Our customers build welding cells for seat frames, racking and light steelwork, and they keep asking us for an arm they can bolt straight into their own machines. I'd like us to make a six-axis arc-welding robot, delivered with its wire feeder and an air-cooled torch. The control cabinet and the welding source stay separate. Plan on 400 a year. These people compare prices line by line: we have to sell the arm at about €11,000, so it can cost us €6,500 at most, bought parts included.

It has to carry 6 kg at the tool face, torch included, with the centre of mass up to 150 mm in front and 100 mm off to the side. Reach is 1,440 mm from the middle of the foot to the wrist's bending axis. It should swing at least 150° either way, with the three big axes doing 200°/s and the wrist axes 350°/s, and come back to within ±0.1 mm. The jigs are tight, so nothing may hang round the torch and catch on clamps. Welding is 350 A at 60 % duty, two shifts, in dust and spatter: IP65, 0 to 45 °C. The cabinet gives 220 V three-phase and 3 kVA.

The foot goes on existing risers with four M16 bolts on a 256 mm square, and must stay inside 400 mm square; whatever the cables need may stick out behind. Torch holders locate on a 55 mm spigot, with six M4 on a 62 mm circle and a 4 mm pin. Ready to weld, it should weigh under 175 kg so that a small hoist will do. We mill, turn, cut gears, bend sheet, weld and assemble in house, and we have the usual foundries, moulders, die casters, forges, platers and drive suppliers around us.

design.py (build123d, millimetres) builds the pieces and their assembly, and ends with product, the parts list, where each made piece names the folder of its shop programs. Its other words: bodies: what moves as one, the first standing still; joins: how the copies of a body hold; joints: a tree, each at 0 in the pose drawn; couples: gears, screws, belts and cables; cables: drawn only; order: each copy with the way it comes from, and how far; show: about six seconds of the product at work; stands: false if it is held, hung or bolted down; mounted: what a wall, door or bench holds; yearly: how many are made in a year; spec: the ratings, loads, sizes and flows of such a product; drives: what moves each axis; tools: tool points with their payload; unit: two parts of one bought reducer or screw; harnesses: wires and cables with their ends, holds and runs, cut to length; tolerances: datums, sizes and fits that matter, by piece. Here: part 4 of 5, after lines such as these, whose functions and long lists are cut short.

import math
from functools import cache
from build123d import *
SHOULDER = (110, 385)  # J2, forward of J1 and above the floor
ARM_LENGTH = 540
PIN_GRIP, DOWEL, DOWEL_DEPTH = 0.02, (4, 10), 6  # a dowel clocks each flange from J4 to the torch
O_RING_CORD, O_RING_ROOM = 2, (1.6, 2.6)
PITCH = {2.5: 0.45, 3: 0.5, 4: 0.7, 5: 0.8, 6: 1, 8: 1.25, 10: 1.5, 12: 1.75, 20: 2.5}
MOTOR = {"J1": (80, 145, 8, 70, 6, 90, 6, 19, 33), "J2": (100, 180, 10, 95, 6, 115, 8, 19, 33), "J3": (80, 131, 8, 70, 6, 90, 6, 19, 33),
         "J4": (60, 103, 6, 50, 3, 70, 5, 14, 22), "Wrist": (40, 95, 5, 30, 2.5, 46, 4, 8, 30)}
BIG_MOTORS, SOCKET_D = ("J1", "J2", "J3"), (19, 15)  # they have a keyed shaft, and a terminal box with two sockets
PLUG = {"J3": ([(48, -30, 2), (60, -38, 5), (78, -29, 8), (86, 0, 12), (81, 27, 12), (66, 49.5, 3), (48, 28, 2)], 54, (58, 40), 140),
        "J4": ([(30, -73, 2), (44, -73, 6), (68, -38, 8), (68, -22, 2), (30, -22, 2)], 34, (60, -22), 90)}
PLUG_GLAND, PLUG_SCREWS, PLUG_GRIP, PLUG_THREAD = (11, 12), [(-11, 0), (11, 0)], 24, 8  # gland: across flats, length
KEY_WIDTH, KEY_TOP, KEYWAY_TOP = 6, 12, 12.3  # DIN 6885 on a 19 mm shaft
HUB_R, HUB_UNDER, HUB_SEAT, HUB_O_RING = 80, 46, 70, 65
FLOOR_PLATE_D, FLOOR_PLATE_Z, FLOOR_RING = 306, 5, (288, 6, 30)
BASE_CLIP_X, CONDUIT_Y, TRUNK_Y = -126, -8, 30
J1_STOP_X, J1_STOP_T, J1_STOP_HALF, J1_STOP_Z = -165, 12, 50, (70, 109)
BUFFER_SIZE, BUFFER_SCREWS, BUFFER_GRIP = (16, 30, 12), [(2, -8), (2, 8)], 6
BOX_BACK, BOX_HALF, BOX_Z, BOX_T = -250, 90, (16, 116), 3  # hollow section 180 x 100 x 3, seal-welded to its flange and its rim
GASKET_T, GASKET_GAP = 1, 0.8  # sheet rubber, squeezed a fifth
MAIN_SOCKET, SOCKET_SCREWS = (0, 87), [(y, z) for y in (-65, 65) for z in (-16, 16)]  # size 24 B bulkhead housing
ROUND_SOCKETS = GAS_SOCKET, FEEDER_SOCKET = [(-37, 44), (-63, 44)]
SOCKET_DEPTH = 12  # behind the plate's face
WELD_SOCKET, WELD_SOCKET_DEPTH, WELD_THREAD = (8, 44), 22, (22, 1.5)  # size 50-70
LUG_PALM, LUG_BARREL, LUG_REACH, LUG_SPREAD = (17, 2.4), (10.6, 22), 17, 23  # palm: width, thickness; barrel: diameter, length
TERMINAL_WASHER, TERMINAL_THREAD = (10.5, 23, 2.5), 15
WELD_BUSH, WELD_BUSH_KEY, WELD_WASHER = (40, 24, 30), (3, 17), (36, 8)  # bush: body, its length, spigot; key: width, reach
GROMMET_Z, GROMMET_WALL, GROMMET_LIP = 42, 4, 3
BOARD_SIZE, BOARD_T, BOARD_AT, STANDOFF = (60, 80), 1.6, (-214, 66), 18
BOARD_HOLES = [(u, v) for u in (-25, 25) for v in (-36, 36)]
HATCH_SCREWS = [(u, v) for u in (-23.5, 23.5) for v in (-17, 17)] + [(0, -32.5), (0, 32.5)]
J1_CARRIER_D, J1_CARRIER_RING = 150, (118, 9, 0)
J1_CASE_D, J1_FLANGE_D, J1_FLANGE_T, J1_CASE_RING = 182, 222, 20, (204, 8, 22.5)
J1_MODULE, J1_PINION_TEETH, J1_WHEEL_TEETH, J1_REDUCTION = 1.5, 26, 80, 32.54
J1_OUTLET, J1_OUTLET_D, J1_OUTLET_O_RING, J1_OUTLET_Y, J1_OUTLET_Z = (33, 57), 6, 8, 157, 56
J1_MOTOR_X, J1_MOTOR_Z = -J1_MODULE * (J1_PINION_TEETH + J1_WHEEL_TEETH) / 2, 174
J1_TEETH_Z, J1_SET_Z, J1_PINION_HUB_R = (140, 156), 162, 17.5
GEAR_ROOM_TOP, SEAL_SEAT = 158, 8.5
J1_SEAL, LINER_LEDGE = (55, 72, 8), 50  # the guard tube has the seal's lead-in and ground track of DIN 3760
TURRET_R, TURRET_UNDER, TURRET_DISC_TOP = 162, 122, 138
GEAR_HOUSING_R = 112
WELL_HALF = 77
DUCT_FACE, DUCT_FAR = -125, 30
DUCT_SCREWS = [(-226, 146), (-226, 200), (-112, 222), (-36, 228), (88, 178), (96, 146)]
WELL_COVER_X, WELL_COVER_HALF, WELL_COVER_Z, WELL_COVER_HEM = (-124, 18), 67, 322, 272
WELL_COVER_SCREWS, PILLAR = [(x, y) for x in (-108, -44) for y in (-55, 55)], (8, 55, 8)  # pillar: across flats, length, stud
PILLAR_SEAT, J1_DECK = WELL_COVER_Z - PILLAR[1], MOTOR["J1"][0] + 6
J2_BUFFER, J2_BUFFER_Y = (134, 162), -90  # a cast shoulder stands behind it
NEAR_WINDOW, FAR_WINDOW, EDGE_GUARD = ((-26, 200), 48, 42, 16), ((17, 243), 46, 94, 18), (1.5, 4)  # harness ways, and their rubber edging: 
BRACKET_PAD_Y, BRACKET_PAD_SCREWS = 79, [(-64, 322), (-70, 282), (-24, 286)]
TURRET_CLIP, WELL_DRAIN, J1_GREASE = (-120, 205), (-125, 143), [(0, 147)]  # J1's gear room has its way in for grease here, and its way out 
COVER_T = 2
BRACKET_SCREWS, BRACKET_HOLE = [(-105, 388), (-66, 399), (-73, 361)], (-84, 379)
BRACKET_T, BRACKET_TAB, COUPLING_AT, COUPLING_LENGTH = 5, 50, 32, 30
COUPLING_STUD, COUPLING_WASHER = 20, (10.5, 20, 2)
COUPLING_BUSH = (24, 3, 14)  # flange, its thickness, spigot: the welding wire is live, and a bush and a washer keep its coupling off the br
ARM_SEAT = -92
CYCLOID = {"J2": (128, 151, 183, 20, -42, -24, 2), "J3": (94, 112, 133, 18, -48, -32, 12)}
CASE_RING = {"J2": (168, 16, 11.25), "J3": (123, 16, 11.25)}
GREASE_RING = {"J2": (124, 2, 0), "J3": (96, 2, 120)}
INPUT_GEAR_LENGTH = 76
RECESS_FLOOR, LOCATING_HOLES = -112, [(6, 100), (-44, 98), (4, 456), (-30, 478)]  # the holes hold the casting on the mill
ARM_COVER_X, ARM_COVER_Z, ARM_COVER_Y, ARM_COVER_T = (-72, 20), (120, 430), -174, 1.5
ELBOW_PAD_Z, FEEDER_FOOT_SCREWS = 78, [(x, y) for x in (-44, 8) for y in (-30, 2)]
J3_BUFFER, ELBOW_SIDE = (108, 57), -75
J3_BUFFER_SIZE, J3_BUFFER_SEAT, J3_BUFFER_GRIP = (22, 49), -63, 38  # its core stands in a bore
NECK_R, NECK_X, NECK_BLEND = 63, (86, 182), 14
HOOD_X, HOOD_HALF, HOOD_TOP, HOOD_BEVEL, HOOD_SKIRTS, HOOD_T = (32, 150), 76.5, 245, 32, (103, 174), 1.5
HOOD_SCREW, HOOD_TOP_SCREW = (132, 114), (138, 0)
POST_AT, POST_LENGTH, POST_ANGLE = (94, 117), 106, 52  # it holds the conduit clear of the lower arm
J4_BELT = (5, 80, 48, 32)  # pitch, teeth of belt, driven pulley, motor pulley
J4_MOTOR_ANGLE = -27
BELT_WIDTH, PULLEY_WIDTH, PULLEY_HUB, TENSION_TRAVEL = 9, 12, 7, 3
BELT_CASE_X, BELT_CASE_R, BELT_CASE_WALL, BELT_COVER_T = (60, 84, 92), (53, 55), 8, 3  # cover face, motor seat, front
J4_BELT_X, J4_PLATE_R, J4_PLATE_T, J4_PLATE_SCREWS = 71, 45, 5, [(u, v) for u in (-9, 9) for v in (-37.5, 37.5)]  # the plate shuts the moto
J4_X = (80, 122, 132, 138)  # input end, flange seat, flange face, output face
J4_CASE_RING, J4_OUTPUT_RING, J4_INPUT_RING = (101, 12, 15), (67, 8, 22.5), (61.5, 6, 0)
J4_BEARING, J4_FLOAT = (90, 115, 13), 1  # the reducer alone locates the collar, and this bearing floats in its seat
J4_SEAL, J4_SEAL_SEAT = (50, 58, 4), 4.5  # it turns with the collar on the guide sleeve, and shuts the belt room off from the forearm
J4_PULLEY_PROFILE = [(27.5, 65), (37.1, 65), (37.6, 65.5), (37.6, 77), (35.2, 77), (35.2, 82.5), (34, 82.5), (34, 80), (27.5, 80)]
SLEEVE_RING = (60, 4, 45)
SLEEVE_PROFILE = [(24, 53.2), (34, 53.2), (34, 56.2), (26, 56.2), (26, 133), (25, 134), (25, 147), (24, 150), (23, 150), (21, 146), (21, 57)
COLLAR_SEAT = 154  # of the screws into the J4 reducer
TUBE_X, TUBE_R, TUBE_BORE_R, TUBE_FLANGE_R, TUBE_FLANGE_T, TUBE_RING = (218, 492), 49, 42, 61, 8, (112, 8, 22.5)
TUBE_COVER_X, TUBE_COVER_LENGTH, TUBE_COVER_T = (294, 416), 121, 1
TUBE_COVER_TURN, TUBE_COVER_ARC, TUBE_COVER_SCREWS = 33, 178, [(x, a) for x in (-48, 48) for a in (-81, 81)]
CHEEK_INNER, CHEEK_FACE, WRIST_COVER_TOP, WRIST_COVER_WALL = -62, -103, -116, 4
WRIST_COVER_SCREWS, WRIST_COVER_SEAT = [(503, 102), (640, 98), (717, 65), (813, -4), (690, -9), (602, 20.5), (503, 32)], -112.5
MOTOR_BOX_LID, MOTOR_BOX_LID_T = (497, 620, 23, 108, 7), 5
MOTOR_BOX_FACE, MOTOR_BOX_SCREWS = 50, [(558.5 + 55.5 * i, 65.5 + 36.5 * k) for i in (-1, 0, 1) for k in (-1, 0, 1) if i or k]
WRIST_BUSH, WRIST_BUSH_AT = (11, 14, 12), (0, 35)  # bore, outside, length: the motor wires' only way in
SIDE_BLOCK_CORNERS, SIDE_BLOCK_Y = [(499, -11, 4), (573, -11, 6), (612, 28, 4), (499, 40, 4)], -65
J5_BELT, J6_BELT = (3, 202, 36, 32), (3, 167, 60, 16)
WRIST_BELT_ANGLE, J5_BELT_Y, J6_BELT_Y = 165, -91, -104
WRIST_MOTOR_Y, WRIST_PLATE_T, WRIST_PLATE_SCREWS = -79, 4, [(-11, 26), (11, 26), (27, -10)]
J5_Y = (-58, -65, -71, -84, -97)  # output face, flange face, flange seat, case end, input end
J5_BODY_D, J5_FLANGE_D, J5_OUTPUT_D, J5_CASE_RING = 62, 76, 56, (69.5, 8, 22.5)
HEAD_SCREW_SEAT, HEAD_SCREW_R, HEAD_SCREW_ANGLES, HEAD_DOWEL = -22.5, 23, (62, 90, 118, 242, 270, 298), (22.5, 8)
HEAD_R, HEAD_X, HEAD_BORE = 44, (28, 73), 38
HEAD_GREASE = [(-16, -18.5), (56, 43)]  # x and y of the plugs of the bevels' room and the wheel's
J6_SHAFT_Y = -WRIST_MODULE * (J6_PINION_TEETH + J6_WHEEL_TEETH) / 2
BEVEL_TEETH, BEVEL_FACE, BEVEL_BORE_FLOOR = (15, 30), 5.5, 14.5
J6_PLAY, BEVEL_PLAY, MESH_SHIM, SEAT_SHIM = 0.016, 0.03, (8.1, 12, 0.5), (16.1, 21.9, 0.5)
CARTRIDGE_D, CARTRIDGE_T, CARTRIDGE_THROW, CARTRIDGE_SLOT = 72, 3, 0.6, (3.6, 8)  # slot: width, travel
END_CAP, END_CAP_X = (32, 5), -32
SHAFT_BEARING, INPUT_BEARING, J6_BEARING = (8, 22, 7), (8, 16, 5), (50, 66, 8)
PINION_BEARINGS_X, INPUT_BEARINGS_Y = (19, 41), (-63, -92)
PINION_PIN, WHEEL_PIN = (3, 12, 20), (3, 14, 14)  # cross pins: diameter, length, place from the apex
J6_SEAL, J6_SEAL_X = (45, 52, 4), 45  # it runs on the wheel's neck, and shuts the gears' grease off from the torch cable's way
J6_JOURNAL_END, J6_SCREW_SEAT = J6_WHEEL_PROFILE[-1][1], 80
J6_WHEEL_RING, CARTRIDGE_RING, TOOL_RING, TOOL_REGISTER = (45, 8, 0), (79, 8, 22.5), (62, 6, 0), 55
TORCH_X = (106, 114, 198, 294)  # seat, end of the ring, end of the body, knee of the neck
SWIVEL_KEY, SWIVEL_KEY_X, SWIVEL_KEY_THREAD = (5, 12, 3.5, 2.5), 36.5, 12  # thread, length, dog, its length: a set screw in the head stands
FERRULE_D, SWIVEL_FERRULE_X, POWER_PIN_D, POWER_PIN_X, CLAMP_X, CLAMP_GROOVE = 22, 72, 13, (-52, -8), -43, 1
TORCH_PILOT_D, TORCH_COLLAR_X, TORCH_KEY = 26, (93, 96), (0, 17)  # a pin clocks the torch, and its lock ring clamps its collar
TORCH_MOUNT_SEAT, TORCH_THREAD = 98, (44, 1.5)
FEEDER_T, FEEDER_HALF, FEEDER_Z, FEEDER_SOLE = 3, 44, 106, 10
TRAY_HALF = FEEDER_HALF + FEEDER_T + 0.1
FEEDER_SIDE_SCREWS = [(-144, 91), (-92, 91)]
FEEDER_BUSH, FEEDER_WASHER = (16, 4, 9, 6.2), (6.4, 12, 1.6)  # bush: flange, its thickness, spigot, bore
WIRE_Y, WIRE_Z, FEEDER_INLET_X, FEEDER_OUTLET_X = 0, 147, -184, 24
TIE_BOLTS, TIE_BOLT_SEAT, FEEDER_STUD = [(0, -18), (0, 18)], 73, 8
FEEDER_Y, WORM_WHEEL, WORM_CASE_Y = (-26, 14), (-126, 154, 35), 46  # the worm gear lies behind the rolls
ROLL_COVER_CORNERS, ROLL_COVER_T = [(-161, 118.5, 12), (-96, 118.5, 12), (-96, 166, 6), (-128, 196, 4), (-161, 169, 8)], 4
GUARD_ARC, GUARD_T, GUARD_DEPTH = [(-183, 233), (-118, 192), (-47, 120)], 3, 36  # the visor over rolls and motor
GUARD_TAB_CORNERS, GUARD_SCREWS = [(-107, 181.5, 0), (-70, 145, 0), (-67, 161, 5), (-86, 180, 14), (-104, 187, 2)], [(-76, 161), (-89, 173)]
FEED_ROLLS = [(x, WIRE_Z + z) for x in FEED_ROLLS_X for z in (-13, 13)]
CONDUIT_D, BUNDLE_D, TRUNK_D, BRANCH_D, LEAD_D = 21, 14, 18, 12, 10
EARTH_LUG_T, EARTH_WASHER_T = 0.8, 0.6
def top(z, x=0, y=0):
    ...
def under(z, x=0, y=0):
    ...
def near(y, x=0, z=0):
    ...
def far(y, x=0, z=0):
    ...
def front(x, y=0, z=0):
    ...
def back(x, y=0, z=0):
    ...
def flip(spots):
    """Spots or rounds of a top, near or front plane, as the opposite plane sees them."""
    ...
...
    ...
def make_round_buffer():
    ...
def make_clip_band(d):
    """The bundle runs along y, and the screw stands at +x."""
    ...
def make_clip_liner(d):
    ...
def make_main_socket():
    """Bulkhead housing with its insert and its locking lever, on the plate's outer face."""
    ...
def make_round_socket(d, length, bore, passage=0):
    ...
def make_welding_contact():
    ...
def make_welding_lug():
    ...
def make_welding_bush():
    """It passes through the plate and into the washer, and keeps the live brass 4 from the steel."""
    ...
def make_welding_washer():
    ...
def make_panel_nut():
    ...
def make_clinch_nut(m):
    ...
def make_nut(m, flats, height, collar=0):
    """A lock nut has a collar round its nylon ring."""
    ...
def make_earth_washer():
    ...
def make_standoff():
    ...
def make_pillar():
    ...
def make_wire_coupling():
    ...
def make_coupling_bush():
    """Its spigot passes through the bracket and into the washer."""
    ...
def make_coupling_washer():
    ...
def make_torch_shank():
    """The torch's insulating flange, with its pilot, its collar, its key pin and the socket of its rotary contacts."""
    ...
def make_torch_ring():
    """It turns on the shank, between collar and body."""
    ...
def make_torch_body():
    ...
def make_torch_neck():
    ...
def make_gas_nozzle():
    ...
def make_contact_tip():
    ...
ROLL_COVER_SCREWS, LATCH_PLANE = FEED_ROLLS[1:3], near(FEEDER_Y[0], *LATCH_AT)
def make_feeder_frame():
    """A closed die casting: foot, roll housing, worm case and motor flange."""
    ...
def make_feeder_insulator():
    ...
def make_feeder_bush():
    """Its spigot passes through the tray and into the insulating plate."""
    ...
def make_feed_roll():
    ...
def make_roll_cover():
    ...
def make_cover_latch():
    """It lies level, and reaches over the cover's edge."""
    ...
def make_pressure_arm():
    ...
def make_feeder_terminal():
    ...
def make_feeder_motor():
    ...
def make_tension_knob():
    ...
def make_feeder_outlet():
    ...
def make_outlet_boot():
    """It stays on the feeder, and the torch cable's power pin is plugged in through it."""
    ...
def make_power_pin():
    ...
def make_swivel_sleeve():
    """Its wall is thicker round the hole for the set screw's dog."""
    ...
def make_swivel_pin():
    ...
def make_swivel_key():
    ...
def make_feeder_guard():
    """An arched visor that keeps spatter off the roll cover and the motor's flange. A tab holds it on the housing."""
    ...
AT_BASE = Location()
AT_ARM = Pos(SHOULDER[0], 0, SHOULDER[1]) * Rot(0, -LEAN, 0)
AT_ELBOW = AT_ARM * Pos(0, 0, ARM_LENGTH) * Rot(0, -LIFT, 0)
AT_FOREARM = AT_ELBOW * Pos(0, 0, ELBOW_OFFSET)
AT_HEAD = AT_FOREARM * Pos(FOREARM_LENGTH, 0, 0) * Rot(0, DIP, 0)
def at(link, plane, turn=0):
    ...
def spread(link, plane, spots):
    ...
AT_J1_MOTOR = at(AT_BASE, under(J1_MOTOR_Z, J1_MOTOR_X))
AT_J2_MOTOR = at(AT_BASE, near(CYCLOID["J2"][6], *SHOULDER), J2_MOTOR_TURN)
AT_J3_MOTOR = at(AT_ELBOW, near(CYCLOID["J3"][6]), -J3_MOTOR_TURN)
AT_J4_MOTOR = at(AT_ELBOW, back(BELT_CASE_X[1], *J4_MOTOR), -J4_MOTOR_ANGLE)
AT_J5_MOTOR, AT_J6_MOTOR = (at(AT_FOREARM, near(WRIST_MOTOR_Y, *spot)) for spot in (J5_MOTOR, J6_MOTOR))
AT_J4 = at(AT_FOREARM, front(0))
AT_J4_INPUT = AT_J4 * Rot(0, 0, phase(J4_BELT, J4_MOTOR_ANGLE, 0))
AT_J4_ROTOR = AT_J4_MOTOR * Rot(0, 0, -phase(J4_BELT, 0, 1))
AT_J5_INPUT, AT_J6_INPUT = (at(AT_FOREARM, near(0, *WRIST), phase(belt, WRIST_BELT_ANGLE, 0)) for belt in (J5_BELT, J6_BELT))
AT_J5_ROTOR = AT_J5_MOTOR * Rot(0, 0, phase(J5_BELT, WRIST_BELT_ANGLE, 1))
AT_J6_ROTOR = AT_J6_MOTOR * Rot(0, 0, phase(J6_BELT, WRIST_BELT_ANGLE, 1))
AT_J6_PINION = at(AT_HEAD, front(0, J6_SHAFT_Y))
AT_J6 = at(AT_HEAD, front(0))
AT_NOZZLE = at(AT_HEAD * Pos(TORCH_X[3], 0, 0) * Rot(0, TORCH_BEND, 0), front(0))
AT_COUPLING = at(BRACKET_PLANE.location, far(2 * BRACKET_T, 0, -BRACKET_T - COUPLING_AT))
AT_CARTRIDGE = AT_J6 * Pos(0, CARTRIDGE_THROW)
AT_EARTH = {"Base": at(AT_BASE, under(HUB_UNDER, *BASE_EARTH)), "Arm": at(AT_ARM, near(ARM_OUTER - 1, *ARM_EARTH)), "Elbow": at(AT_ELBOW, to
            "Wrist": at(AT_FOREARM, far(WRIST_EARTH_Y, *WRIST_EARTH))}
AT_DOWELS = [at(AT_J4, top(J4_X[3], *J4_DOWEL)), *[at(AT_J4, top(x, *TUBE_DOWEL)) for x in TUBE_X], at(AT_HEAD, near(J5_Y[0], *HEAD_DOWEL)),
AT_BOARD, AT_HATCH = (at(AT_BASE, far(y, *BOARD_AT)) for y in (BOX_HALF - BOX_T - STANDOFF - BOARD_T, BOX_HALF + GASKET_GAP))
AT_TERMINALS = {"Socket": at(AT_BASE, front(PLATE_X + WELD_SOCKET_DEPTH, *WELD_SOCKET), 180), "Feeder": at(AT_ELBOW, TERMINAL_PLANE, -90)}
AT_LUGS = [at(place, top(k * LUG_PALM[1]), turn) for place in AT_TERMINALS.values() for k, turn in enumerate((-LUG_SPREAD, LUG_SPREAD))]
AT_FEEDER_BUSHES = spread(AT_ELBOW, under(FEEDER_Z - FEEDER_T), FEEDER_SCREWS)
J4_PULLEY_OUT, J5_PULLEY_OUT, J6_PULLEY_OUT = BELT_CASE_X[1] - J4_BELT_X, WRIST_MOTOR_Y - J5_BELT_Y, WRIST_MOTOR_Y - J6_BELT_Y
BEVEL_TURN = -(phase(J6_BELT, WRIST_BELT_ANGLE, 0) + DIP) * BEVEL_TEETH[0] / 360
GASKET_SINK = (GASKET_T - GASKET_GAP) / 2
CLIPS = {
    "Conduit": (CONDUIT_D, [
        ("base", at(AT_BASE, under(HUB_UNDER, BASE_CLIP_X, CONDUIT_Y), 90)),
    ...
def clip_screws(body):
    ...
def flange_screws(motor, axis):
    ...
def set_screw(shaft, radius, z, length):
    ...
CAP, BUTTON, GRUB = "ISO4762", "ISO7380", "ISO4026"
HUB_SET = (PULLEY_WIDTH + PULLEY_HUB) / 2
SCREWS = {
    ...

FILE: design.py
    "Standoff screw": (BUTTON, 3, 6, "base", spread(AT_BASE, far(BOX_HALF, *BOARD_AT), flip(BOARD_HOLES))),
    "Board screw": (BUTTON, 3, 6, "base", spread(AT_BOARD, under(0), BOARD_HOLES)),
    "Hatch screw": (BUTTON, 4, 8, "base", spread(AT_HATCH, top(BOX_T), HATCH_SCREWS)),
    "J1 case screw": (CAP, 8, 35, "turret", spread(AT_BASE, under(TURRET_UNDER - J1_FLANGE_T), ring(*J1_CASE_RING))),
    "J1 motor screw": (CAP, 6, 20, "turret", flange_screws(AT_J1_MOTOR, "J1")),
    "J1 pinion set screw": (GRUB, 4, 5, "J1 rotor", [at(AT_BASE, front(J1_MOTOR_X + KEY_TOP + 5, 0, J1_SET_Z))]),
    "J2 case screw": (CAP, 8, 35, "turret", spread(AT_BASE, near(CYCLOID["J2"][4] - CYCLOID["J2"][3], *SHOULDER), ring(*CASE_RING["J2"]))),
    "J2 motor screw": (CAP, 8, 25, "turret", flange_screws(AT_J2_MOTOR, "J2")),
    "J2 input screw": (CAP, 5, 55, "J2 rotor", [at(AT_J2_MOTOR, top(INPUT_GEAR_LENGTH))]),
    "J2 buffer screw": (CAP, 5, 16, "turret", spread(AT_BASE, near(J2_BUFFER_Y - BUFFER_GRIP, *J2_BUFFER), shifted(BUFFER_SCREWS, (0, 0), 180))),
    "Well cover screw": (BUTTON, 5, 8, "turret", spread(AT_BASE, top(WELL_COVER_Z + COVER_T), WELL_COVER_SCREWS)),
    "Turret cover screw": (BUTTON, 5, 10, "turret", spread(AT_BASE, near(DUCT_FACE - COVER_T), DUCT_SCREWS)),
    "Turret clip screw": (BUTTON, 5, 10, "turret", clip_screws("turret")[:4] + clip_screws("turret")[6:]),
    "Well clip screw": (BUTTON, 5, 8, "turret", clip_screws("turret")[4:6]),
    "Bracket foot screw": (CAP, 8, 16, "turret", spread(AT_BASE, far(BRACKET_PAD_Y + BRACKET_T), flip(BRACKET_PAD_SCREWS))),
    "Bracket arm screw": (CAP, 8, 20, "turret", spread(AT_BASE, near(BRACKET_PAD_Y), BRACKET_SCREWS)),
    "J2 carrier screw": (CAP, 8, 35, "lower arm", spread(AT_ARM, near(RECESS_FLOOR), cluster_screws("J2"))),
    "J3 carrier screw": (CAP, 8, 35, "lower arm", spread(AT_ARM, near(RECESS_FLOOR, 0, ARM_LENGTH), cluster_screws("J3"))),
    "Arm buffer screw": (CAP, 5, 16, "lower arm", spread(AT_ARM, J3_UP_PLANE.offset(BUFFER_GRIP), BUFFER_SCREWS)),
    "Arm cover screw": (BUTTON, 5, 10, "lower arm", spread(AT_ARM, near(ARM_COVER_Y - ARM_COVER_T), ARM_COVER_SCREWS)),
    "Arm clip screw": (BUTTON, 5, 10, "lower arm", clip_screws("lower arm")),
    "J3 case screw": (CAP, 5, 30, "elbow", spread(AT_ELBOW, near(CYCLOID["J3"][4] - CYCLOID["J3"][3]), ring(*CASE_RING["J3"]))),
    "J3 motor screw": (CAP, 6, 20, "elbow", flange_screws(AT_J3_MOTOR, "J3")),
    "J3 input screw": (CAP, 5, 55, "J3 rotor", [at(AT_J3_MOTOR, top(INPUT_GEAR_LENGTH))]),
    **{f"{axis} plug screw": (CAP, 4, 30, "elbow", spread(motor, plug_seat(axis).offset(PLUG_GRIP), PLUG_SCREWS)) for axis, motor in (("J3", AT_J3_MOTOR), ("J4", AT_J4_MOTOR))},
    "J3 buffer screw": (CAP, 8, 50, "elbow", spread(AT_ELBOW, near(J3_BUFFER_SEAT - J3_BUFFER_GRIP), [J3_BUFFER])),

    "J4 case screw": (CAP, 4, 20, "elbow", spread(AT_J4, top(J4_X[2]), ring(*J4_CASE_RING))),
    "J4 pulley screw": (CAP, 3, 20, "J4 input", spread(AT_J4_INPUT, under(J4_PULLEY_PROFILE[0][1]), ring(*J4_INPUT_RING))),
    "J4 motor screw": (CAP, 5, 12, "elbow", flange_screws(AT_J4_MOTOR, "J4")),
    "J4 motor set screw": (GRUB, 4, 8, "J4 rotor", set_screw(AT_J4_ROTOR, MOTOR["J4"][7] / 2, J4_PULLEY_OUT, 8)),
    "J4 plate screw": (CAP, 4, 12, "elbow", spread(AT_J4_MOTOR, top(J4_PLATE_T), J4_PLATE_SCREWS)),
    "Belt cover screw": (BUTTON, 4, 10, "elbow", spread(AT_ELBOW, back(BELT_COVER_X), flip(BELT_COVER_SCREWS))),
    "Sleeve screw": (BUTTON, 3, 6, "elbow", spread(AT_J4, under(SLEEVE_PROFILE[0][1]), ring(*SLEEVE_RING))),
    "Hood side screw": (BUTTON, 5, 10, "elbow", spread(AT_ELBOW, near(ELBOW_SIDE - HOOD_T), [HOOD_SCREW])),
    "Hood top screw": (BUTTON, 5, 10, "elbow", spread(AT_ELBOW, top(HOOD_TOP), [HOOD_TOP_SCREW])),
    "Post screw": (CAP, 5, 120, "elbow", clip_screws("elbow")[:1]),
    "Elbow clip screw": (BUTTON, 5, 10, "elbow", clip_screws("elbow")[1:2]),
    "Lead clip screw": (BUTTON, 5, 8, "elbow", clip_screws("elbow")[2:]),
    "Feeder foot screw": (CAP, 6, 12, "elbow", spread(AT_ELBOW, top(ELBOW_PAD_Z + FEEDER_T), FEEDER_FOOT_SCREWS)),
    "Near tray screw": (BUTTON, 6, 10, "elbow", spread(AT_ELBOW, near(-TRAY_HALF), FEEDER_SIDE_SCREWS)),
    "Far tray screw": (BUTTON, 6, 10, "elbow", spread(AT_ELBOW, far(TRAY_HALF), flip(FEEDER_SIDE_SCREWS))),
    "Feeder tie bolt": (CAP, 4, 80, "elbow", spread(AT_ELBOW, FEEDER_MOTOR_PLANE.offset(TIE_BOLT_SEAT), TIE_BOLTS)),
    "Roll cover screw": (BUTTON, 4, 12, "elbow", spread(AT_ELBOW, near(FEEDER_Y[0] - ROLL_COVER_T), ROLL_COVER_SCREWS)),
    "Guard screw": (BUTTON, 3, 10, "elbow", spread(AT_ELBOW, near(FEEDER_Y[0] - GUARD_T), GUARD_SCREWS)),
    "Feeder screw": (CAP, 6, 20, "elbow", [at(place, top(FEEDER_BUSH[1] + FEEDER_WASHER[2])) for place in AT_FEEDER_BUSHES]),
    "Power pin set screw": (GRUB, 8, 20, "elbow", [at(AT_ELBOW, top(WIRE_Z + POWER_PIN_D / 2 - CLAMP_GROOVE + 20, CLAMP_X, WIRE_Y))]),
    "Collar screw": (CAP, 5, 25, "forearm", spread(AT_J4, top(COLLAR_SEAT), ring(*J4_OUTPUT_RING))),
    "Tube rear screw": (CAP, 5, 16, "forearm", spread(AT_J4, top(TUBE_X[0] + TUBE_FLANGE_T), ring(*TUBE_RING))),
    "Tube front screw": (CAP, 5, 16, "forearm", spread(AT_J4, under(TUBE_X[1] - TUBE_FLANGE_T), ring(*TUBE_RING))),
    **{f"Tube cover {side} screw": (BUTTON, 4, 8, "forearm", [at(AT_FOREARM, tube_screw_plane(middle + x, a, TUBE_R + TUBE_COVER_T)) for middle in TUBE_COVER_X for x, a in TUBE_COVER_SCREWS if a * way > 0]) for side, way in (("near", 1), ("far", -1))},
    "J5 motor screw": (CAP, 4, 10, "forearm", flange_screws(AT_J5_MOTOR, "Wrist")),
    "J6 motor screw": (CAP, 4, 10, "forearm", flange_screws(AT_J6_MOTOR, "Wrist")),
    "Wrist plate screw": (BUTTON, 4, 10, "forearm", spread(AT_FOREARM, near(WRIST_MOTOR_Y - WRIST_PLATE_T), WRIST_MOTOR_SCREWS)),
    "Wrist cover screw": (CAP, 4, 16, "forearm", spread(AT_FOREARM, near(WRIST_COVER_SEAT), WRIST_COVER_SCREWS)),
    "Motor box screw": (CAP, 4, 16, "forearm", spread(AT_FOREARM, far(MOTOR_BOX_FACE + GASKET_GAP + MOTOR_BOX_LID_T), flip(MOTOR_BOX_SCREWS))),
    "J5 case screw": (CAP, 3, 12, "forearm", spread(AT_FOREARM, far(J5_Y[1], *WRIST), ring(*J5_CASE_RING))),
    "J5 motor set screw": (GRUB, 3, 4, "J5 rotor", set_screw(AT_J5_ROTOR, 4, J5_PULLEY_OUT + HUB_SET, 4)),
    "J6 motor set screw": (GRUB, 3, 4, "J6 rotor", set_screw(AT_J6_ROTOR, 4, J6_PULLEY_OUT - HUB_SET, 4)),
    "J5 pulley set screw": (GRUB, 3, 4, "J5 input", set_screw(AT_J5_INPUT, 10, -J5_BELT_Y, 4)),
    "J6 pulley set screw": (GRUB, 4, 8, "J6 input", set_screw(AT_J6_INPUT, 4, -J6_BELT_Y, 8)),
    "Head screw": (CAP, 4, 45, "head", spread(AT_HEAD, far(HEAD_SCREW_SEAT), HEAD_SCREWS)),
    "Cartridge screw": (CAP, 3, 10, "head", spread(AT_CARTRIDGE, top(HEAD_X[1] + CARTRIDGE_T), ring(*CARTRIDGE_RING))),
    "J6 wheel screw": (CAP, 2.5, 12, "flange", spread(AT_J6, top(J6_SCREW_SEAT), ring(*J6_WHEEL_RING))),
    "Torch mount screw": (CAP, 4, 20, "flange", spread(AT_J6, top(TORCH_MOUNT_SEAT), ring(*TOOL_RING))),
}
BRIGHT_SCREWS = ("J2 carrier screw", "J3 carrier screw", "Bracket arm screw", "Near tray screw", "Far tray screw", "Tube rear screw", "Tube front screw", "Post screw", "Roll cover screw", "Guard screw")
GREASE_PLUGS = [*spread(AT_BASE, far(GEAR_HOUSING_R), flip(J1_GREASE)), *spread(AT_BASE, far(CYCLOID["J2"][6], *SHOULDER), ring(*GREASE_RING["J2"])), *spread(AT_ELBOW, far(CYCLOID["J3"][6]), ring(*GREASE_RING["J3"])),
                *[at(AT_HEAD, far(y, x)) for x, y in HEAD_GREASE]]


def screws(name):
    return [place * make_screw(*SCREWS[name][:3]) for place in SCREWS[name][4]]


if __name__ == "__main__":
    o_ring = Pos(0, 0, O_RING_ROOM[1] / 2)
    buffer, tube_cover, motor_plate, plug, nut, standoff = make_buffer(), make_tube_cover(), make_wrist_motor_plate(), make_grease_plug(), make_panel_nut(), make_standoff()
    shaft_bearings = [AT_J6_PINION * Pos(0, 0, x) for x in PINION_BEARINGS_X] + [AT_J6_INPUT * Pos(0, 0, -INPUT_BEARINGS_Y[0])]
    pad, shim, dowel = make_stop_pad(), solid(tube_of(*MESH_SHIM[:2], -MESH_SHIM[2], 0)), make_pin(*DOWEL)
    lug, spring_washer = make_welding_lug(), solid(tube_of(*TERMINAL_WASHER[:2], 0, TERMINAL_WASHER[2]))
    pillar, feed_roll = make_pillar(), make_feed_roll()
    feeder_bush, feeder_washer = make_feeder_bush(), solid(tube_of(*FEEDER_WASHER[:2], 0, FEEDER_WASHER[2]))
    pad_spot = (J1_STOP_X - J1_STOP_T / 2, sum(J1_STOP_Z) / 2)
    assembly = Compound(children=[
        AT_BASE * make_base(),  # Base-1
        Pos(0, 0, FLOOR_PLATE_Z - COVER_T) * make_floor_plate(),  # Floor plate-1
        AT_BASE * make_guard_tube(),  # Guard tube-1
        AT_BASE * make_harness_liner(),  # Harness liner-1
        AT_BASE * make_j1_stop(),  # J1 stop-1
        *[at(AT_BASE, plane) * pad for plane in (near(-J1_STOP_HALF, *pad_spot), far(J1_STOP_HALF, *pad_spot))],  # Stop pad
        AT_BASE * make_connector_box(),  # Connector box-1
        at(AT_BASE, front(BOX_FLANGE_X)) * make_box_flange(),  # Box flange-1
        at(AT_BASE, front(BOX_BACK)) * make_box_rim(),  # Box rim-1
        at(AT_BASE, front(BOX_FLANGE_X, CONDUIT_Y, GROMMET_Z)) * make_grommet(CONDUIT_D),  # Conduit grommet-1
        at(AT_BASE, front(BOX_FLANGE_X, TRUNK_Y, GROMMET_Z)) * make_grommet(TRUNK_D),  # Trunk grommet-1
        at(AT_BASE, front(BOX_BACK - GASKET_GAP - GASKET_SINK)) * make_connector_gasket(),  # Connector gasket-1
        at(AT_BASE, front(PLATE_X)) * make_connector_plate(),  # Connector plate-1
        at(AT_BASE, back(PLATE_X, *MAIN_SOCKET)) * make_main_socket(),  # Main socket-1
        at(AT_BASE, back(PLATE_X, *WELD_SOCKET)) * make_welding_contact(),  # Welding socket-1
        at(AT_BASE, back(PLATE_X, *WELD_SOCKET)) * make_welding_bush(),  # Insulating bush-1
        at(AT_BASE, front(PLATE_X + BOX_T, *WELD_SOCKET)) * make_welding_washer(),  # Insulating washer-1
        at(AT_BASE, front(PLATE_X + BOX_T + WELD_WASHER[1], *WELD_SOCKET)) * make_nut(WELD_THREAD[0], 27, 6),  # Welding socket nut-1
        *[place * lug for place in AT_LUGS],  # Welding lug
        *[at(place, top(2 * LUG_PALM[1])) * spring_washer for place in AT_TERMINALS.values()],  # Terminal washer
        at(AT_BASE, back(PLATE_X, *GAS_SOCKET)) * make_round_socket(19, 16, 6, 4),  # Gas union-1
        at(AT_BASE, back(PLATE_X, *FEEDER_SOCKET)) * make_round_socket(21, 24, 15),  # Feeder socket-1
        *[place * nut for place in spread(AT_BASE, front(PLATE_X + BOX_T), ROUND_SOCKETS)],  # Panel nut
        *[place * make_clinch_nut(4) for place in spread(AT_BASE, front(PLATE_X + BOX_T, *MAIN_SOCKET), SOCKET_SCREWS)],  # Socket clinch nut
        *[place * standoff for place in spread(AT_BOARD, top(BOARD_T), BOARD_HOLES)],  # Standoff
        AT_BOARD * make_battery_board(),  # Battery board-1
        at(AT_HATCH, top(-GASKET_GAP - GASKET_SINK)) * make_hatch_gasket(),  # Hatch gasket-1
        AT_HATCH * make_battery_hatch(),  # Battery hatch-1

        AT_BASE * make_j1_carrier(),  # J1 reducer carrier-1
        AT_BASE * make_j1_case(),  # J1 reducer case-1
        Rot(0, 0, 180 / J1_WHEEL_TEETH) * make_j1_centre_gear(),  # J1 centre gear-1
        at(AT_BASE, top(HUB_SEAT - O_RING_ROOM[0] / 2)) * make_o_ring(HUB_O_RING),  # J1 hub O-ring-1
        at(AT_BASE, top(HUB_SEAT - O_RING_ROOM[0] / 2, *J1_OUTLET)) * make_o_ring(J1_OUTLET_O_RING),  # J1 outlet O-ring-1
        at(AT_BASE, J1_OUTLET_PLANE) * make_grease_plug(10),  # J1 outlet plug-1
        at(AT_BASE, top(TURRET_UNDER)) * o_ring * make_o_ring(J1_CASE_D),  # J1 case O-ring-1
        at(AT_BASE, under(GEAR_ROOM_TOP + SEAL_SEAT)) * make_lip_seal(*J1_SEAL),  # J1 lip seal-1
        AT_BASE * make_turret(),  # Turret-1
        AT_J1_MOTOR * make_motor("J1"),  # J1 motor-1
        AT_J1_MOTOR * make_rotor("J1"),  # J1 rotor-1
        Pos(J1_MOTOR_X, 0, 0) * make_j1_pinion(),  # J1 pinion-1
        *[place * o_ring * make_o_ring(MOTOR["J1"][3]) for place in (AT_J1_MOTOR, AT_J3_MOTOR)],  # Motor O-ring
        at(AT_BASE, near(DUCT_FACE)) * make_turret_cover(),  # Turret cover-1
        AT_BASE * make_well_cover(),  # Well cover-1
        *[place * pillar for place in spread(AT_BASE, top(PILLAR_SEAT), WELL_COVER_SCREWS)],  # Cover pillar
        at(AT_BASE, far(-WELL_HALF, *NEAR_WINDOW[0])) * make_edge_guard(NEAR_WINDOW),  # Near edge guard-1
        at(AT_BASE, near(WELL_HALF, *FAR_WINDOW[0])) * make_edge_guard(FAR_WINDOW),  # Far edge guard-1
        *[place * buffer for place in (at(AT_BASE, near(J2_BUFFER_Y, *J2_BUFFER), 180), at(AT_ARM, J3_UP_PLANE))],  # Stop buffer
        at(AT_BASE, J2_REAR_PLANE) * make_stud_buffer(),  # J2 rear buffer-1
        at(AT_BASE, near(BRACKET_PAD_Y + BRACKET_T)) * make_wire_bracket_foot(),  # Wire bracket foot-1
        AT_BASE * make_wire_bracket_arm(),  # Wire bracket arm-1
        *[place * make_nut(8, 13, 6.8, 2.4) for place in spread(AT_BASE, far(BRACKET_PAD_Y + 2 * BRACKET_T), flip(BRACKET_SCREWS))],  # Bracket nut
        AT_COUPLING * make_coupling_bush(),  # Coupling insulating bush-1
        at(AT_COUPLING, under(-BRACKET_T)) * make_coupling_washer(),  # Coupling insulating washer-1
        at(AT_COUPLING, top(COUPLING_BUSH[1])) * make_wire_coupling(),  # Wire coupling-1
        at(AT_COUPLING, under(-BRACKET_T - COUPLING_BUSH[1])) * solid(tube_of(*COUPLING_WASHER[:2], 0, COUPLING_WASHER[2])),  # Coupling washer-1
        at(AT_COUPLING, under(-BRACKET_T - COUPLING_BUSH[1] - COUPLING_WASHER[2])) * make_nut(10, 16, 5),  # Coupling nut-1
        *[place * plug for place in GREASE_PLUGS],  # Grease plug

        at(AT_BASE, near(ARM_SEAT, *SHOULDER)) * make_cycloid_case("J2"),  # J2 reducer case-1
        at(AT_ARM, near(ARM_SEAT)) * make_cycloid_carrier("J2"),  # J2 reducer carrier-1
        AT_J2_MOTOR * make_input_gear(),  # J2 input gear-1
        at(AT_BASE, far(CYCLOID["J2"][4], *SHOULDER)) * o_ring * make_o_ring(CYCLOID["J2"][1]),  # J2 case O-ring-1
        AT_J2_MOTOR * o_ring * make_o_ring(MOTOR["J2"][3]),  # J2 motor O-ring-1
        AT_J2_MOTOR * make_motor("J2"),  # J2 motor-1
        AT_J2_MOTOR * make_rotor("J2"),  # J2 rotor-1
        AT_ARM * make_lower_arm(),  # Lower arm-1
        AT_ARM * make_arm_cover(),  # Arm cover-1

        at(AT_ELBOW, near(ARM_SEAT)) * make_cycloid_case("J3"),  # J3 reducer case-1
        at(AT_ARM, near(ARM_SEAT, 0, ARM_LENGTH)) * make_cycloid_carrier("J3"),  # J3 reducer carrier-1
        AT_J3_MOTOR * make_input_gear(),  # J3 input gear-1
        at(AT_ELBOW, far(CYCLOID["J3"][4])) * o_ring * make_o_ring(CYCLOID["J3"][1]),  # J3 case O-ring-1
        AT_J3_MOTOR * make_motor("J3"),  # J3 motor-1
        AT_J3_MOTOR * make_motor_plug("J3"),  # J3 plug-1
        AT_J3_MOTOR * make_rotor("J3"),  # J3 rotor-1
        AT_ELBOW * make_elbow(),  # Elbow housing-1
        at(AT_ELBOW, near(J3_BUFFER_SEAT, *J3_BUFFER)) * make_round_buffer(),  # J3 stop buffer-1
        AT_ELBOW * make_elbow_hood(),  # Elbow hood-1
        at(AT_ELBOW, near(ELBOW_SIDE - HOOD_T, *POST_AT)) * make_clip_post(),  # Clip post-1

        AT_J4 * make_j4_case(),  # J4 reducer case-1
        AT_J4 * make_j4_output(),  # J4 reducer output-1
        AT_J4_INPUT * make_j4_input(),  # J4 wave generator-1
        AT_J4_INPUT * make_j4_pulley(),  # J4 pulley-1
        AT_J4_MOTOR * make_motor("J4"),  # J4 motor-1
        AT_J4_MOTOR * make_motor_plug("J4"),  # J4 plug-1
        AT_J4_ROTOR * make_rotor("J4"),  # J4 rotor-1
        AT_J4_MOTOR * make_j4_motor_plate(),  # J4 motor plate-1
        at(AT_J4_ROTOR, top(J4_PULLEY_OUT)) * make_pulley(J4_BELT[0], J4_BELT[3], MOTOR["J4"][7], m=SCREWS["J4 motor set screw"][1]),  # J4 motor pulley-1
        at(AT_J4, top(J4_BELT_X), J4_MOTOR_ANGLE) * make_belt(J4_BELT),  # J4 belt-1
        at(AT_ELBOW, front(BELT_COVER_X + BELT_COVER_T - GASKET_SINK)) * make_belt_gasket(),  # Belt gasket-1
        at(AT_ELBOW, front(BELT_COVER_X)) * make_belt_cover(),  # Belt cover-1
        *[place * make_clinch_nut(5) for place in spread(AT_BASE, far(DUCT_FACE), flip(TURRET_COVER_NUTS)) + spread(AT_ELBOW, front(BELT_COVER_X + BELT_COVER_T), BELT_COVER_NUTS)],  # Clinch nut
        AT_J4 * make_guide_sleeve(),  # Guide sleeve-1
        at(AT_J4, under(NECK_X[1])) * make_bearing_ring(J4_BEARING, True),  # J4 bearing outer ring-1
        at(AT_J4, under(NECK_X[1])) * make_bearing_ring(J4_BEARING, False),  # J4 bearing inner ring-1
        AT_FOREARM * make_collar(),  # Collar-1
        at(AT_J4, top(J4_X[3] + J4_SEAL_SEAT - J4_SEAL[2])) * make_lip_seal(*J4_SEAL),  # J4 lip seal-1
        at(AT_FOREARM, ZERO_PLANE) * make_zero_plate(),  # Zero plate-1
        AT_FOREARM * make_forearm_tube(),  # Forearm tube-1
        *[place * Pos(0, 0, -DOWEL[1] / 2) * dowel for place in AT_DOWELS],  # Dowel
        *[at(AT_FOREARM, tube_screw_plane(x, 0, 0)) * tube_cover for x in TUBE_COVER_X],  # Tube cover

        AT_FOREARM * make_wrist_body(),  # Wrist body-1
        at(AT_FOREARM, front(TUBE_X[1], *WRIST_BUSH_AT)) * solid(tube_of(WRIST_BUSH[0], WRIST_BUSH[1] - 0.1, 0, WRIST_BUSH[2])),  # Wrist grommet-1
        at(AT_FOREARM, near(SIDE_BLOCK_Y)) * make_name_plate(),  # Name plate-1
        at(AT_FOREARM, near(CHEEK_FACE + GASKET_SINK)) * make_wrist_gasket(),  # Wrist gasket-1
        AT_FOREARM * make_wrist_cover(),  # Wrist cover-1
        at(AT_FOREARM, near(MOTOR_BOX_FACE + GASKET_GAP + GASKET_SINK)) * make_motor_box_gasket(),  # Motor box gasket-1
        at(AT_FOREARM, near(MOTOR_BOX_FACE + GASKET_GAP + MOTOR_BOX_LID_T)) * make_motor_box_cover(),  # Motor box cover-1
        *[place * make_motor("Wrist") for place in (AT_J5_MOTOR, AT_J6_MOTOR)],  # Wrist motor
        *[place * make_rotor("Wrist") for place in (AT_J5_ROTOR, AT_J6_ROTOR)],  # Wrist rotor
        *[place * motor_plate for place in (at(AT_J5_MOTOR, under(WRIST_PLATE_T)), AT_J6_MOTOR)],  # Wrist motor plate
        at(AT_J5_ROTOR, top(J5_PULLEY_OUT)) * make_pulley(J5_BELT[0], J5_BELT[3], 8, PULLEY_HUB),  # J5 motor pulley-1
        at(AT_J6_ROTOR, under(J6_PULLEY_OUT)) * make_pulley(J6_BELT[0], J6_BELT[3], 8, PULLEY_HUB),  # J6 motor pulley-1
        at(AT_J5_INPUT, top(-J5_BELT_Y)) * make_pulley(J5_BELT[0], J5_BELT[2], 20, flanged=False),  # J5 pulley-1
        at(AT_J6_INPUT, under(-J6_BELT_Y)) * make_pulley(J6_BELT[0], J6_BELT[2], 8, boss=1, m=SCREWS["J6 pulley set screw"][1], flanged=False),  # J6 pulley-1
        at(AT_FOREARM, near(J5_BELT_Y, *WRIST), WRIST_BELT_ANGLE) * make_belt(J5_BELT),  # J5 belt-1
        at(AT_FOREARM, near(J6_BELT_Y, *WRIST), WRIST_BELT_ANGLE) * make_belt(J6_BELT),  # J6 belt-1
        at(AT_FOREARM, near(0, *WRIST)) * make_j5_case(),  # J5 reducer case-1
        at(AT_HEAD, near(0)) * make_j5_output(),  # J5 reducer output-1
        AT_J5_INPUT * make_j5_input(),  # J5 wave generator-1

        AT_HEAD * make_wrist_head(),  # Wrist head-1
        at(AT_J6_PINION, top(END_CAP_X)) * make_end_cap(),  # End cap-1
        AT_J6_INPUT * make_j6_input_shaft(),  # J6 input shaft-1

        at(AT_J6_INPUT, top(-J6_SHAFT_Y)) * make_bevel_gear(*BEVEL_TEETH, 14, J6_SHAFT_Y - INPUT_BEARINGS_Y[0] - MESH_SHIM[2], PINION_PIN, BEVEL_TURN, BEVEL_BORE_FLOOR),  # Bevel pinion-1
        at(AT_J6_INPUT, far(-PINION_PIN[1] / 2, 0, PINION_PIN[2] - J6_SHAFT_Y)) * make_pin(*PINION_PIN[:2]),  # Bevel pinion pin-1
        AT_J6_PINION * make_bevel_gear(*BEVEL_TEETH[::-1], 16, PINION_BEARINGS_X[0] - MESH_SHIM[2], WHEEL_PIN, 0.5),  # Bevel wheel-1
        at(AT_J6_PINION, far(-WHEEL_PIN[1] / 2, 0, WHEEL_PIN[2])) * make_pin(*WHEEL_PIN[:2]),  # Bevel wheel pin-1
        AT_J6_PINION * make_j6_pinion_shaft(),  # J6 pinion shaft-1
        AT_J6_PINION * make_bearing_spacer(),  # Bearing spacer-1
        *[place * shim for place in shaft_bearings[::2]],  # Mesh shim
        shaft_bearings[1] * Pos(0, 0, SHAFT_BEARING[2]) * solid(tube_of(*SEAT_SHIM[:2], 0, SEAT_SHIM[2])),  # Seat shim-1
        *[place * make_bearing_ring(SHAFT_BEARING, True) for place in shaft_bearings],  # Shaft bearing outer ring
        *[place * make_bearing_ring(SHAFT_BEARING, False) for place in shaft_bearings],  # Shaft bearing inner ring
        at(AT_J6_INPUT, top(-INPUT_BEARINGS_Y[1])) * make_bearing_ring(INPUT_BEARING, True),  # Input bearing outer ring-1
        at(AT_J6_INPUT, top(-INPUT_BEARINGS_Y[1])) * make_bearing_ring(INPUT_BEARING, False),  # Input bearing inner ring-1
        at(AT_J6, under(HEAD_X[1])) * make_bearing_ring(J6_BEARING, True),  # J6 bearing outer ring-1
        at(AT_J6, under(HEAD_X[1])) * make_bearing_ring(J6_BEARING, False),  # J6 bearing inner ring-1
        at(AT_CARTRIDGE, under(HEAD_X[1] - J6_BEARING[2])) * make_backing_ring(),  # Backing ring-1
        at(AT_J6, top(J6_SEAL_X)) * make_lip_seal(*J6_SEAL),  # J6 lip seal-1
        AT_J6 * Rot(0, 0, 90) * make_j6_wheel(),  # J6 gear wheel-1
        AT_CARTRIDGE * make_bearing_cartridge(),  # Bearing cartridge-1
        AT_J6 * make_tool_flange(),  # Tool flange-1

        AT_HEAD * make_swivel_sleeve(),  # Swivel sleeve-1
        AT_J6 * make_swivel_pin(),  # Swivel pin-1
        at(AT_HEAD, far(HEAD_BORE / 2, SWIVEL_KEY_X)) * make_swivel_key(),  # Swivel set screw-1
        AT_J6 * make_torch_mount(),  # Torch mount-1
        AT_J6 * make_torch_shank(),  # Torch shank-1
        AT_J6 * make_torch_ring(),  # Torch lock ring-1
        AT_J6 * make_torch_body(),  # Torch body-1
        AT_HEAD * make_torch_neck(),  # Torch neck-1
        AT_NOZZLE * make_gas_nozzle(),  # Gas nozzle-1
        AT_NOZZLE * make_contact_tip(),  # Contact tip-1
        AT_ELBOW * make_feeder_foot(),  # Feeder foot-1
        *[place * make_clinch_nut(6) for place in spread(AT_ELBOW, far(FEEDER_T - FEEDER_HALF), flip(FEEDER_SIDE_SCREWS)) + spread(AT_ELBOW, near(FEEDER_HALF - FEEDER_T), FEEDER_SIDE_SCREWS)],  # Tray clinch nut
        AT_ELBOW * make_feeder_tray(),  # Feeder tray-1
        AT_ELBOW * make_feeder_frame(),  # Feeder frame-1
        AT_ELBOW * make_feeder_insulator(),  # Feeder insulating plate-1
        *[place * feeder_bush for place in AT_FEEDER_BUSHES],  # Feeder insulating bush
        *[at(place, top(FEEDER_BUSH[1])) * feeder_washer for place in AT_FEEDER_BUSHES],  # Feeder washer
        AT_TERMINALS["Feeder"] * make_feeder_terminal(),  # Feeder terminal-1
        at(AT_ELBOW, FEEDER_MOTOR_PLANE) * make_feeder_motor(),  # Feeder motor-1
        at(AT_ELBOW, KNOB_PLANE) * make_tension_knob(),  # Tension knob-1
        AT_ELBOW * Pos(0, WIRE_Y, WIRE_Z) * make_feeder_outlet(),  # Feeder outlet-1
        at(AT_ELBOW, front(0, WIRE_Y, WIRE_Z)) * make_outlet_boot(),  # Outlet boot-1
        at(AT_ELBOW, front(0, WIRE_Y, WIRE_Z)) * make_power_pin(),  # Power pin-1
        AT_ELBOW * make_feeder_guard(),  # Feeder guard-1
        *[place * feed_roll for place in spread(AT_ELBOW, near(WIRE_Y), FEED_ROLLS)],  # Feed roll
        AT_ELBOW * make_roll_cover(),  # Roll cover-1
        AT_ELBOW * make_cover_latch(),  # Cover latch-1
        AT_ELBOW * make_pressure_arm(),  # Pressure arm-1

        *[place * make_clip_band(CONDUIT_D) for _, place in CLIPS["Conduit"][1]],  # Conduit clip
        *[place * make_clip_liner(CONDUIT_D) for _, place in CLIPS["Conduit"][1]],  # Conduit clip liner
        *[place * make_clip_band(BUNDLE_D) for _, place in CLIPS["Bundle"][1]],  # Bundle clip
        *[place * make_clip_liner(BUNDLE_D) for _, place in CLIPS["Bundle"][1]],  # Bundle clip liner
        *[place * make_clip_band(TRUNK_D) for _, place in CLIPS["Trunk"][1]],  # Trunk clip
        *[place * make_clip_liner(TRUNK_D) for _, place in CLIPS["Trunk"][1]],  # Trunk clip liner
        *[place * make_clip_band(BRANCH_D) for _, place in CLIPS["Branch"][1]],  # Branch clip
        *[place * make_clip_liner(BRANCH_D) for _, place in CLIPS["Branch"][1]],  # Branch clip liner
        *[place * make_clip_band(LEAD_D) for _, place in CLIPS["Lead"][1]],  # Lead clip
        *[place * make_clip_liner(LEAD_D) for _, place in CLIPS["Lead"][1]],  # Lead clip liner

        *screws("Floor plate screw"),  # Floor plate screw
        *screws("J1 carrier screw"),  # J1 carrier screw
        *[place * Pos(0, 0, EARTH_LUG_T) * make_earth_washer() for place in AT_EARTH.values()],  # Earth lock washer
        *screws("Base earth stud"),  # Base earth stud
        *screws("Base clip screw"),  # Base clip screw
        *screws("Box screw"),  # Box screw
        *screws("Connector plate screw"),  # Connector plate screw
        *screws("Socket screw"),  # Socket screw
        *screws("Socket terminal screw"),  # Socket terminal screw
        *screws("Standoff screw"),  # Standoff screw
        *screws("Board screw"),  # Board screw
        *screws("Hatch screw"),  # Hatch screw
        *screws("J1 case screw"),  # J1 case screw
        *screws("J1 motor screw"),  # J1 motor screw
        *screws("J1 pinion set screw"),  # J1 pinion set screw
        *screws("J2 case screw"),  # J2 case screw
        *screws("J2 motor screw"),  # J2 motor screw
        *screws("J2 input screw"),  # J2 input screw
        *screws("J2 buffer screw"),  # J2 buffer screw
        *screws("Well cover screw"),  # Well cover screw
        *screws("Turret cover screw"),  # Turret cover screw
        *screws("Turret clip screw"),  # Turret clip screw
        *screws("Well clip screw"),  # Well clip screw
        *screws("Bracket foot screw"),  # Bracket foot screw
        *screws("Bracket arm screw"),  # Bracket arm screw
        *screws("J2 carrier screw"),  # J2 carrier screw
        *screws("J3 carrier screw"),  # J3 carrier screw
        *screws("Arm buffer screw"),  # Arm buffer screw
        *screws("Arm cover screw"),  # Arm cover screw
        *screws("Arm earth stud"),  # Arm earth stud
        *screws("Arm clip screw"),  # Arm clip screw
        *screws("J3 case screw"),  # J3 case screw
        *screws("J3 motor screw"),  # J3 motor screw
        *screws("J3 plug screw"),  # J3 plug screw
        *screws("J3 input screw"),  # J3 input screw
        *screws("J3 buffer screw"),  # J3 buffer screw
        *screws("J4 case screw"),  # J4 case screw
        *screws("J4 pulley screw"),  # J4 pulley screw
        *screws("J4 motor screw"),  # J4 motor screw
        *screws("J4 plug screw"),  # J4 plug screw
        *screws("J4 motor set screw"),  # J4 motor set screw
        *screws("J4 plate screw"),  # J4 plate screw
        *screws("Belt cover screw"),  # Belt cover screw
        *screws("Sleeve screw"),  # Sleeve screw
        *screws("Hood side screw"),  # Hood side screw
        *screws("Hood top screw"),  # Hood top screw
        *screws("Post screw"),  # Post screw
        *screws("Elbow earth stud"),  # Elbow earth stud
        *screws("Elbow clip screw"),  # Elbow clip screw
        *screws("Lead clip screw"),  # Lead clip screw
        *screws("Feeder foot screw"),  # Feeder foot screw
        *screws("Near tray screw"),  # Near tray screw
        *screws("Far tray screw"),  # Far tray screw
        *screws("Feeder tie bolt"),  # Feeder tie bolt
        *screws("Roll cover screw"),  # Roll cover screw
        *screws("Guard screw"),  # Guard screw
        *screws("Feeder screw"),  # Feeder screw
        *screws("Feeder terminal screw"),  # Feeder terminal screw
        *screws("Power pin set screw"),  # Power pin set screw
        *screws("Collar screw"),  # Collar screw
        *screws("Tube rear screw"),  # Tube rear screw
        *screws("Tube front screw"),  # Tube front screw
        *screws("J5 motor screw"),  # J5 motor screw
        *screws("J6 motor screw"),  # J6 motor screw
        *screws("Wrist plate screw"),  # Wrist plate screw
        *screws("Wrist cover screw"),  # Wrist cover screw
        *screws("Motor box screw"),  # Motor box screw
        *screws("Wrist earth stud"),  # Wrist earth stud
        *screws("J5 case screw"),  # J5 case screw
        *screws("J5 motor set screw"),  # J5 motor set screw
        *screws("J6 motor set screw"),  # J6 motor set screw
        *screws("J5 pulley set screw"),  # J5 pulley set screw
        *screws("J6 pulley set screw"),  # J6 pulley set screw
        *screws("Head screw"),  # Head screw
        *screws("Cartridge screw"),  # Cartridge screw
        *screws("J6 wheel screw"),  # J6 wheel screw
        *screws("Torch mount screw"),  # Torch mount screw
        *screws("Tube cover near screw"),  # Tube cover near screw
        *screws("Tube cover far screw"),  # Tube cover far screw
    ])


# ======== The product

def point(link, x=0, y=0, z=0):
    return [round(v, 3) for v in (link * Pos(x, y, z)).position]


def way(link, x=0, y=0, z=0):
    return [round(v, 6) for v in (link * Pos(x, y, z)).position - link.position]


def copies(name, *numbers):
    return [f"{name}-{k}" for k in numbers or range(1, len(SCREWS[name][4]) + 1)]


def firsts(*names):
    return [f"{name}-1" for name in names]


def made(material, finish, *names, **more):
    return {name: {"folder": name.lower().replace(" ", "_"), "material": material, "finish": finish, **more} for name in names}


def bought(sold_as, *parts):
    return {name: {"bought": sold_as, "material": material, "finish": finish, "grams": grams, **dict(*more)} for name, material, finish, grams, *more in parts}


def threads(spots, m, z0, z1, male=False, pitch=None):
    return {"threads": [{"male": male, "d": m, "pitch": pitch or PITCH[m], "from": [u, v, z0], "to": [u, v, z1]} for u, v in spots]}


def threads_along_x(m, pitch, x0, x1, z=0, male=False):
    return {"threads": [{"male": male, "d": m, "pitch": pitch, "from": [x0, 0, z], "to": [x1, 0, z]}]}


def threads_under(holes, male=False):
    return {"threads": [{"male": male, "d": m, "pitch": PITCH[m], "from": list(plane.origin), "to": list(plane.offset(-depth).origin)} for plane, m, depth in holes]}


def both(first, second):
    return {"threads": first["threads"] + second["threads"]}


def servo(name, rating, grams):
    end = MOTOR[name][8]
    tapped_end = threads([(0, 0)], 5, end, end - 14) if name in BIG_MOTORS else {}
    plug_holes = threads_under([(p, 4, PLUG_THREAD) for p in each(plug_seat(name), PLUG_SCREWS)]) if name in PLUG else {}
    return bought(f"AC servo motor 220 V, {rating}, 23-bit absolute encoder", (f"{name} motor", "aluminium", "black paint", 0.78 * grams, plug_holes), (f"{name} rotor", "steel", STEEL, 0.22 * grams, tapped_end))


def pulley(name, belt, k, bore, grams, hub=0, m=3):
    z, outer = (HUB_SET, 7.5) if hub else (0, pitch_radius(belt[0], belt[2 + k]) - 3)
    return bought(f"timing pulley HTD {belt[0]}M, {belt[2 + k]} teeth, 9 mm belt, bore {bore}, narrow type",
                  (name, "aluminium 6061", "aluminium", grams, threads_along_x(m, PITCH[m], bore / 2, outer, z)))


WHITE, BLACK, CHARCOAL, STEEL, RUBBER = "#ececee paint", "#131316 paint", "#23282e paint", "bright steel", "black rubber"
PANEL_THREAD = threads([(0, 0)], 16, 0, -SOCKET_DEPTH, True, 1)
PIECES = {
    **made("cast iron", BLACK, "Base"),
    **made("ductile iron", WHITE, "Turret", "Lower arm"),
    **made("aluminium A356", WHITE, "Elbow housing", "Collar", "Forearm tube", "Wrist body", "Wrist cover", "Wrist head"),
    **made("steel DC01", BLACK, "Floor plate", "Connector plate", "Battery hatch", "Turret cover", "Well cover", "Belt cover"),
    **made("steel DC01", CHARCOAL, "Arm cover", "Elbow hood"),
    **made("mild steel S235", CHARCOAL, "Wire bracket foot", "Feeder foot"),
    **made("mild steel S235", BLACK, "Wire bracket arm", "Feeder tray", "Connector box", "Box flange", "Box rim"),
    **made("mild steel S235", "zinc steel", "J4 motor plate", "Wrist motor plate"),
    **made("aluminium 5052-H32", WHITE, "Tube cover", "Motor box cover"),
    **made("aluminium 5052-H32", CHARCOAL, "Name plate", "Zero plate"),
    **made("rubber NBR", "light grey rubber", "Connector gasket", "Hatch gasket", "Belt gasket", "Wrist gasket", "Motor box gasket"),
    **made("TPU", RUBBER, "Stop pad"),  # polyurethane of 95 Shore A
    **made("steel C45", STEEL, "Guard tube", "Bearing spacer"),
    **made("steel C45", "blackened steel", "Bearing cartridge"),
    **made("steel DC01", STEEL, "Backing ring"),
    **made("case-hardening steel 16MnCr5", STEEL, "J1 pinion"),
    **made("alloy steel 42CrMo4", STEEL, "J6 input shaft", "J6 pinion shaft", "J6 gear wheel"),
    **made("alloy steel 42CrMo4", "blackened steel", "Tool flange", "J1 stop"),
    **made("aluminium 6061-T6", "anodised aluminium", "J4 pulley"),
    **made("aluminium 6061-T6", BLACK, "Clip post"),
    **made("aluminium 6061-T6", BLACK, "Torch mount", **threads([(0, 0)], TORCH_THREAD[0], TORCH_X[0], TORCH_COLLAR_X[1] - 0.5, pitch=TORCH_THREAD[1])),
    **made("acetal (POM)", "white plastic", "Guide sleeve", "Harness liner"),
    **made("FR4", "green plastic", "Battery board"),

    # Motors and reducers are ordered as robot makers order them: shaft lengths, J4's large bore and J5's bearing seats are no catalogue's
    **servo("J1", "1 kW, 3.2 N m, peak 9.6 N m, 5000 rpm, 24 V brake 3.2 N m", 3300),
    **servo("J2", "1.5 kW, 4.8 N m, peak 14.3 N m, 5000 rpm, 24 V brake 8 N m", 5600),
    **servo("J3", "750 W, 2.4 N m, peak 7.2 N m, 5000 rpm, 24 V brake 3.2 N m", 2900),
    **servo("J4", "200 W, 0.64 N m, peak 1.9 N m, 6000 rpm, 24 V brake 1.5 N m", 1200),
    **servo("Wrist", "100 W, 0.32 N m, peak 0.95 N m, 6000 rpm, 24 V brake 0.32 N m", 650),
    **{k: v for axis, grams in (("J3", 130), ("J4", 60))
       for k, v in bought(f"angled plug for a servo of flange {MOTOR[axis][0]}, IP67, 6 power contacts 10 A 300 V and 8 screened signal contacts, two cable glands", (f"{axis} plug", "PBT-GF30", "black plastic", grams)).items()},
    **bought("hollow two-stage cycloidal reducer, size 50C, 32.54 to 1, 490 N m, angular contact main bearings 1764 N m, with centre gear",
             ("J1 reducer carrier", "alloy steel", STEEL, 7200, threads(ring(*J1_CARRIER_RING), 10, HUB_SEAT, HUB_SEAT + 20)),
             ("J1 reducer case", "alloy steel", "blackened steel", 6000), ("J1 centre gear", "hardened steel", STEEL, 1400)),
    **{k: v for axis, size, grams in (("J2", "60N, 121 to 1, 600 N m, angular contact main bearings 2000 N m", 8600), ("J3", "25N, 108 to 1, 245 N m, angular contact main bearings 784 N m", 3800))
       for k, v in bought(f"two-stage cycloidal reducer, size {size}, with input gear", (f"{axis} reducer carrier", "alloy steel", STEEL, 0.62 * grams, threads(cluster_screws(axis), 8, 0, -18)),
                          (f"{axis} reducer case", "alloy steel", "blackened steel", 0.38 * grams), (f"{axis} input gear", "hardened steel", STEEL, 200)).items()},
    **bought("strain wave reducer, large-bore unit size 32, 50 to 1, 43 N m, peak 92 N m, crossed roller output, bore 55", ("J4 reducer case", "alloy steel", "grey steel", 1100),
             ("J4 reducer output", "bearing steel", STEEL, 420, threads(ring(*J4_OUTPUT_RING), 5, J4_X[3], J4_X[3] - 11)),
             ("J4 wave generator", "alloy steel", STEEL, 360, threads(ring(*J4_INPUT_RING), 3, J4_X[0], J4_X[0] + 7))),
    **bought("strain wave reducer, flat unit size 17, 80 to 1, 22 N m, peak 43 N m, crossed roller output, bore 10", ("J5 reducer case", "alloy steel", "grey steel", 300),
             ("J5 reducer output", "bearing steel", STEEL, 200, threads(HEAD_SCREWS, 4, -J5_Y[0], 12 - J5_Y[0])), ("J5 wave generator", "alloy steel", STEEL, 50)),
    **pulley("J4 motor pulley", J4_BELT, 1, 14, 55, m=SCREWS["J4 motor set screw"][1]), **pulley("J5 motor pulley", J5_BELT, 1, 8, 13, PULLEY_HUB), **pulley("J6 motor pulley", J6_BELT, 1, 8, 6, PULLEY_HUB),
    **pulley("J5 pulley", J5_BELT, 0, 20, 18), **pulley("J6 pulley", J6_BELT, 0, 8, 75, m=SCREWS["J6 pulley set screw"][1]),
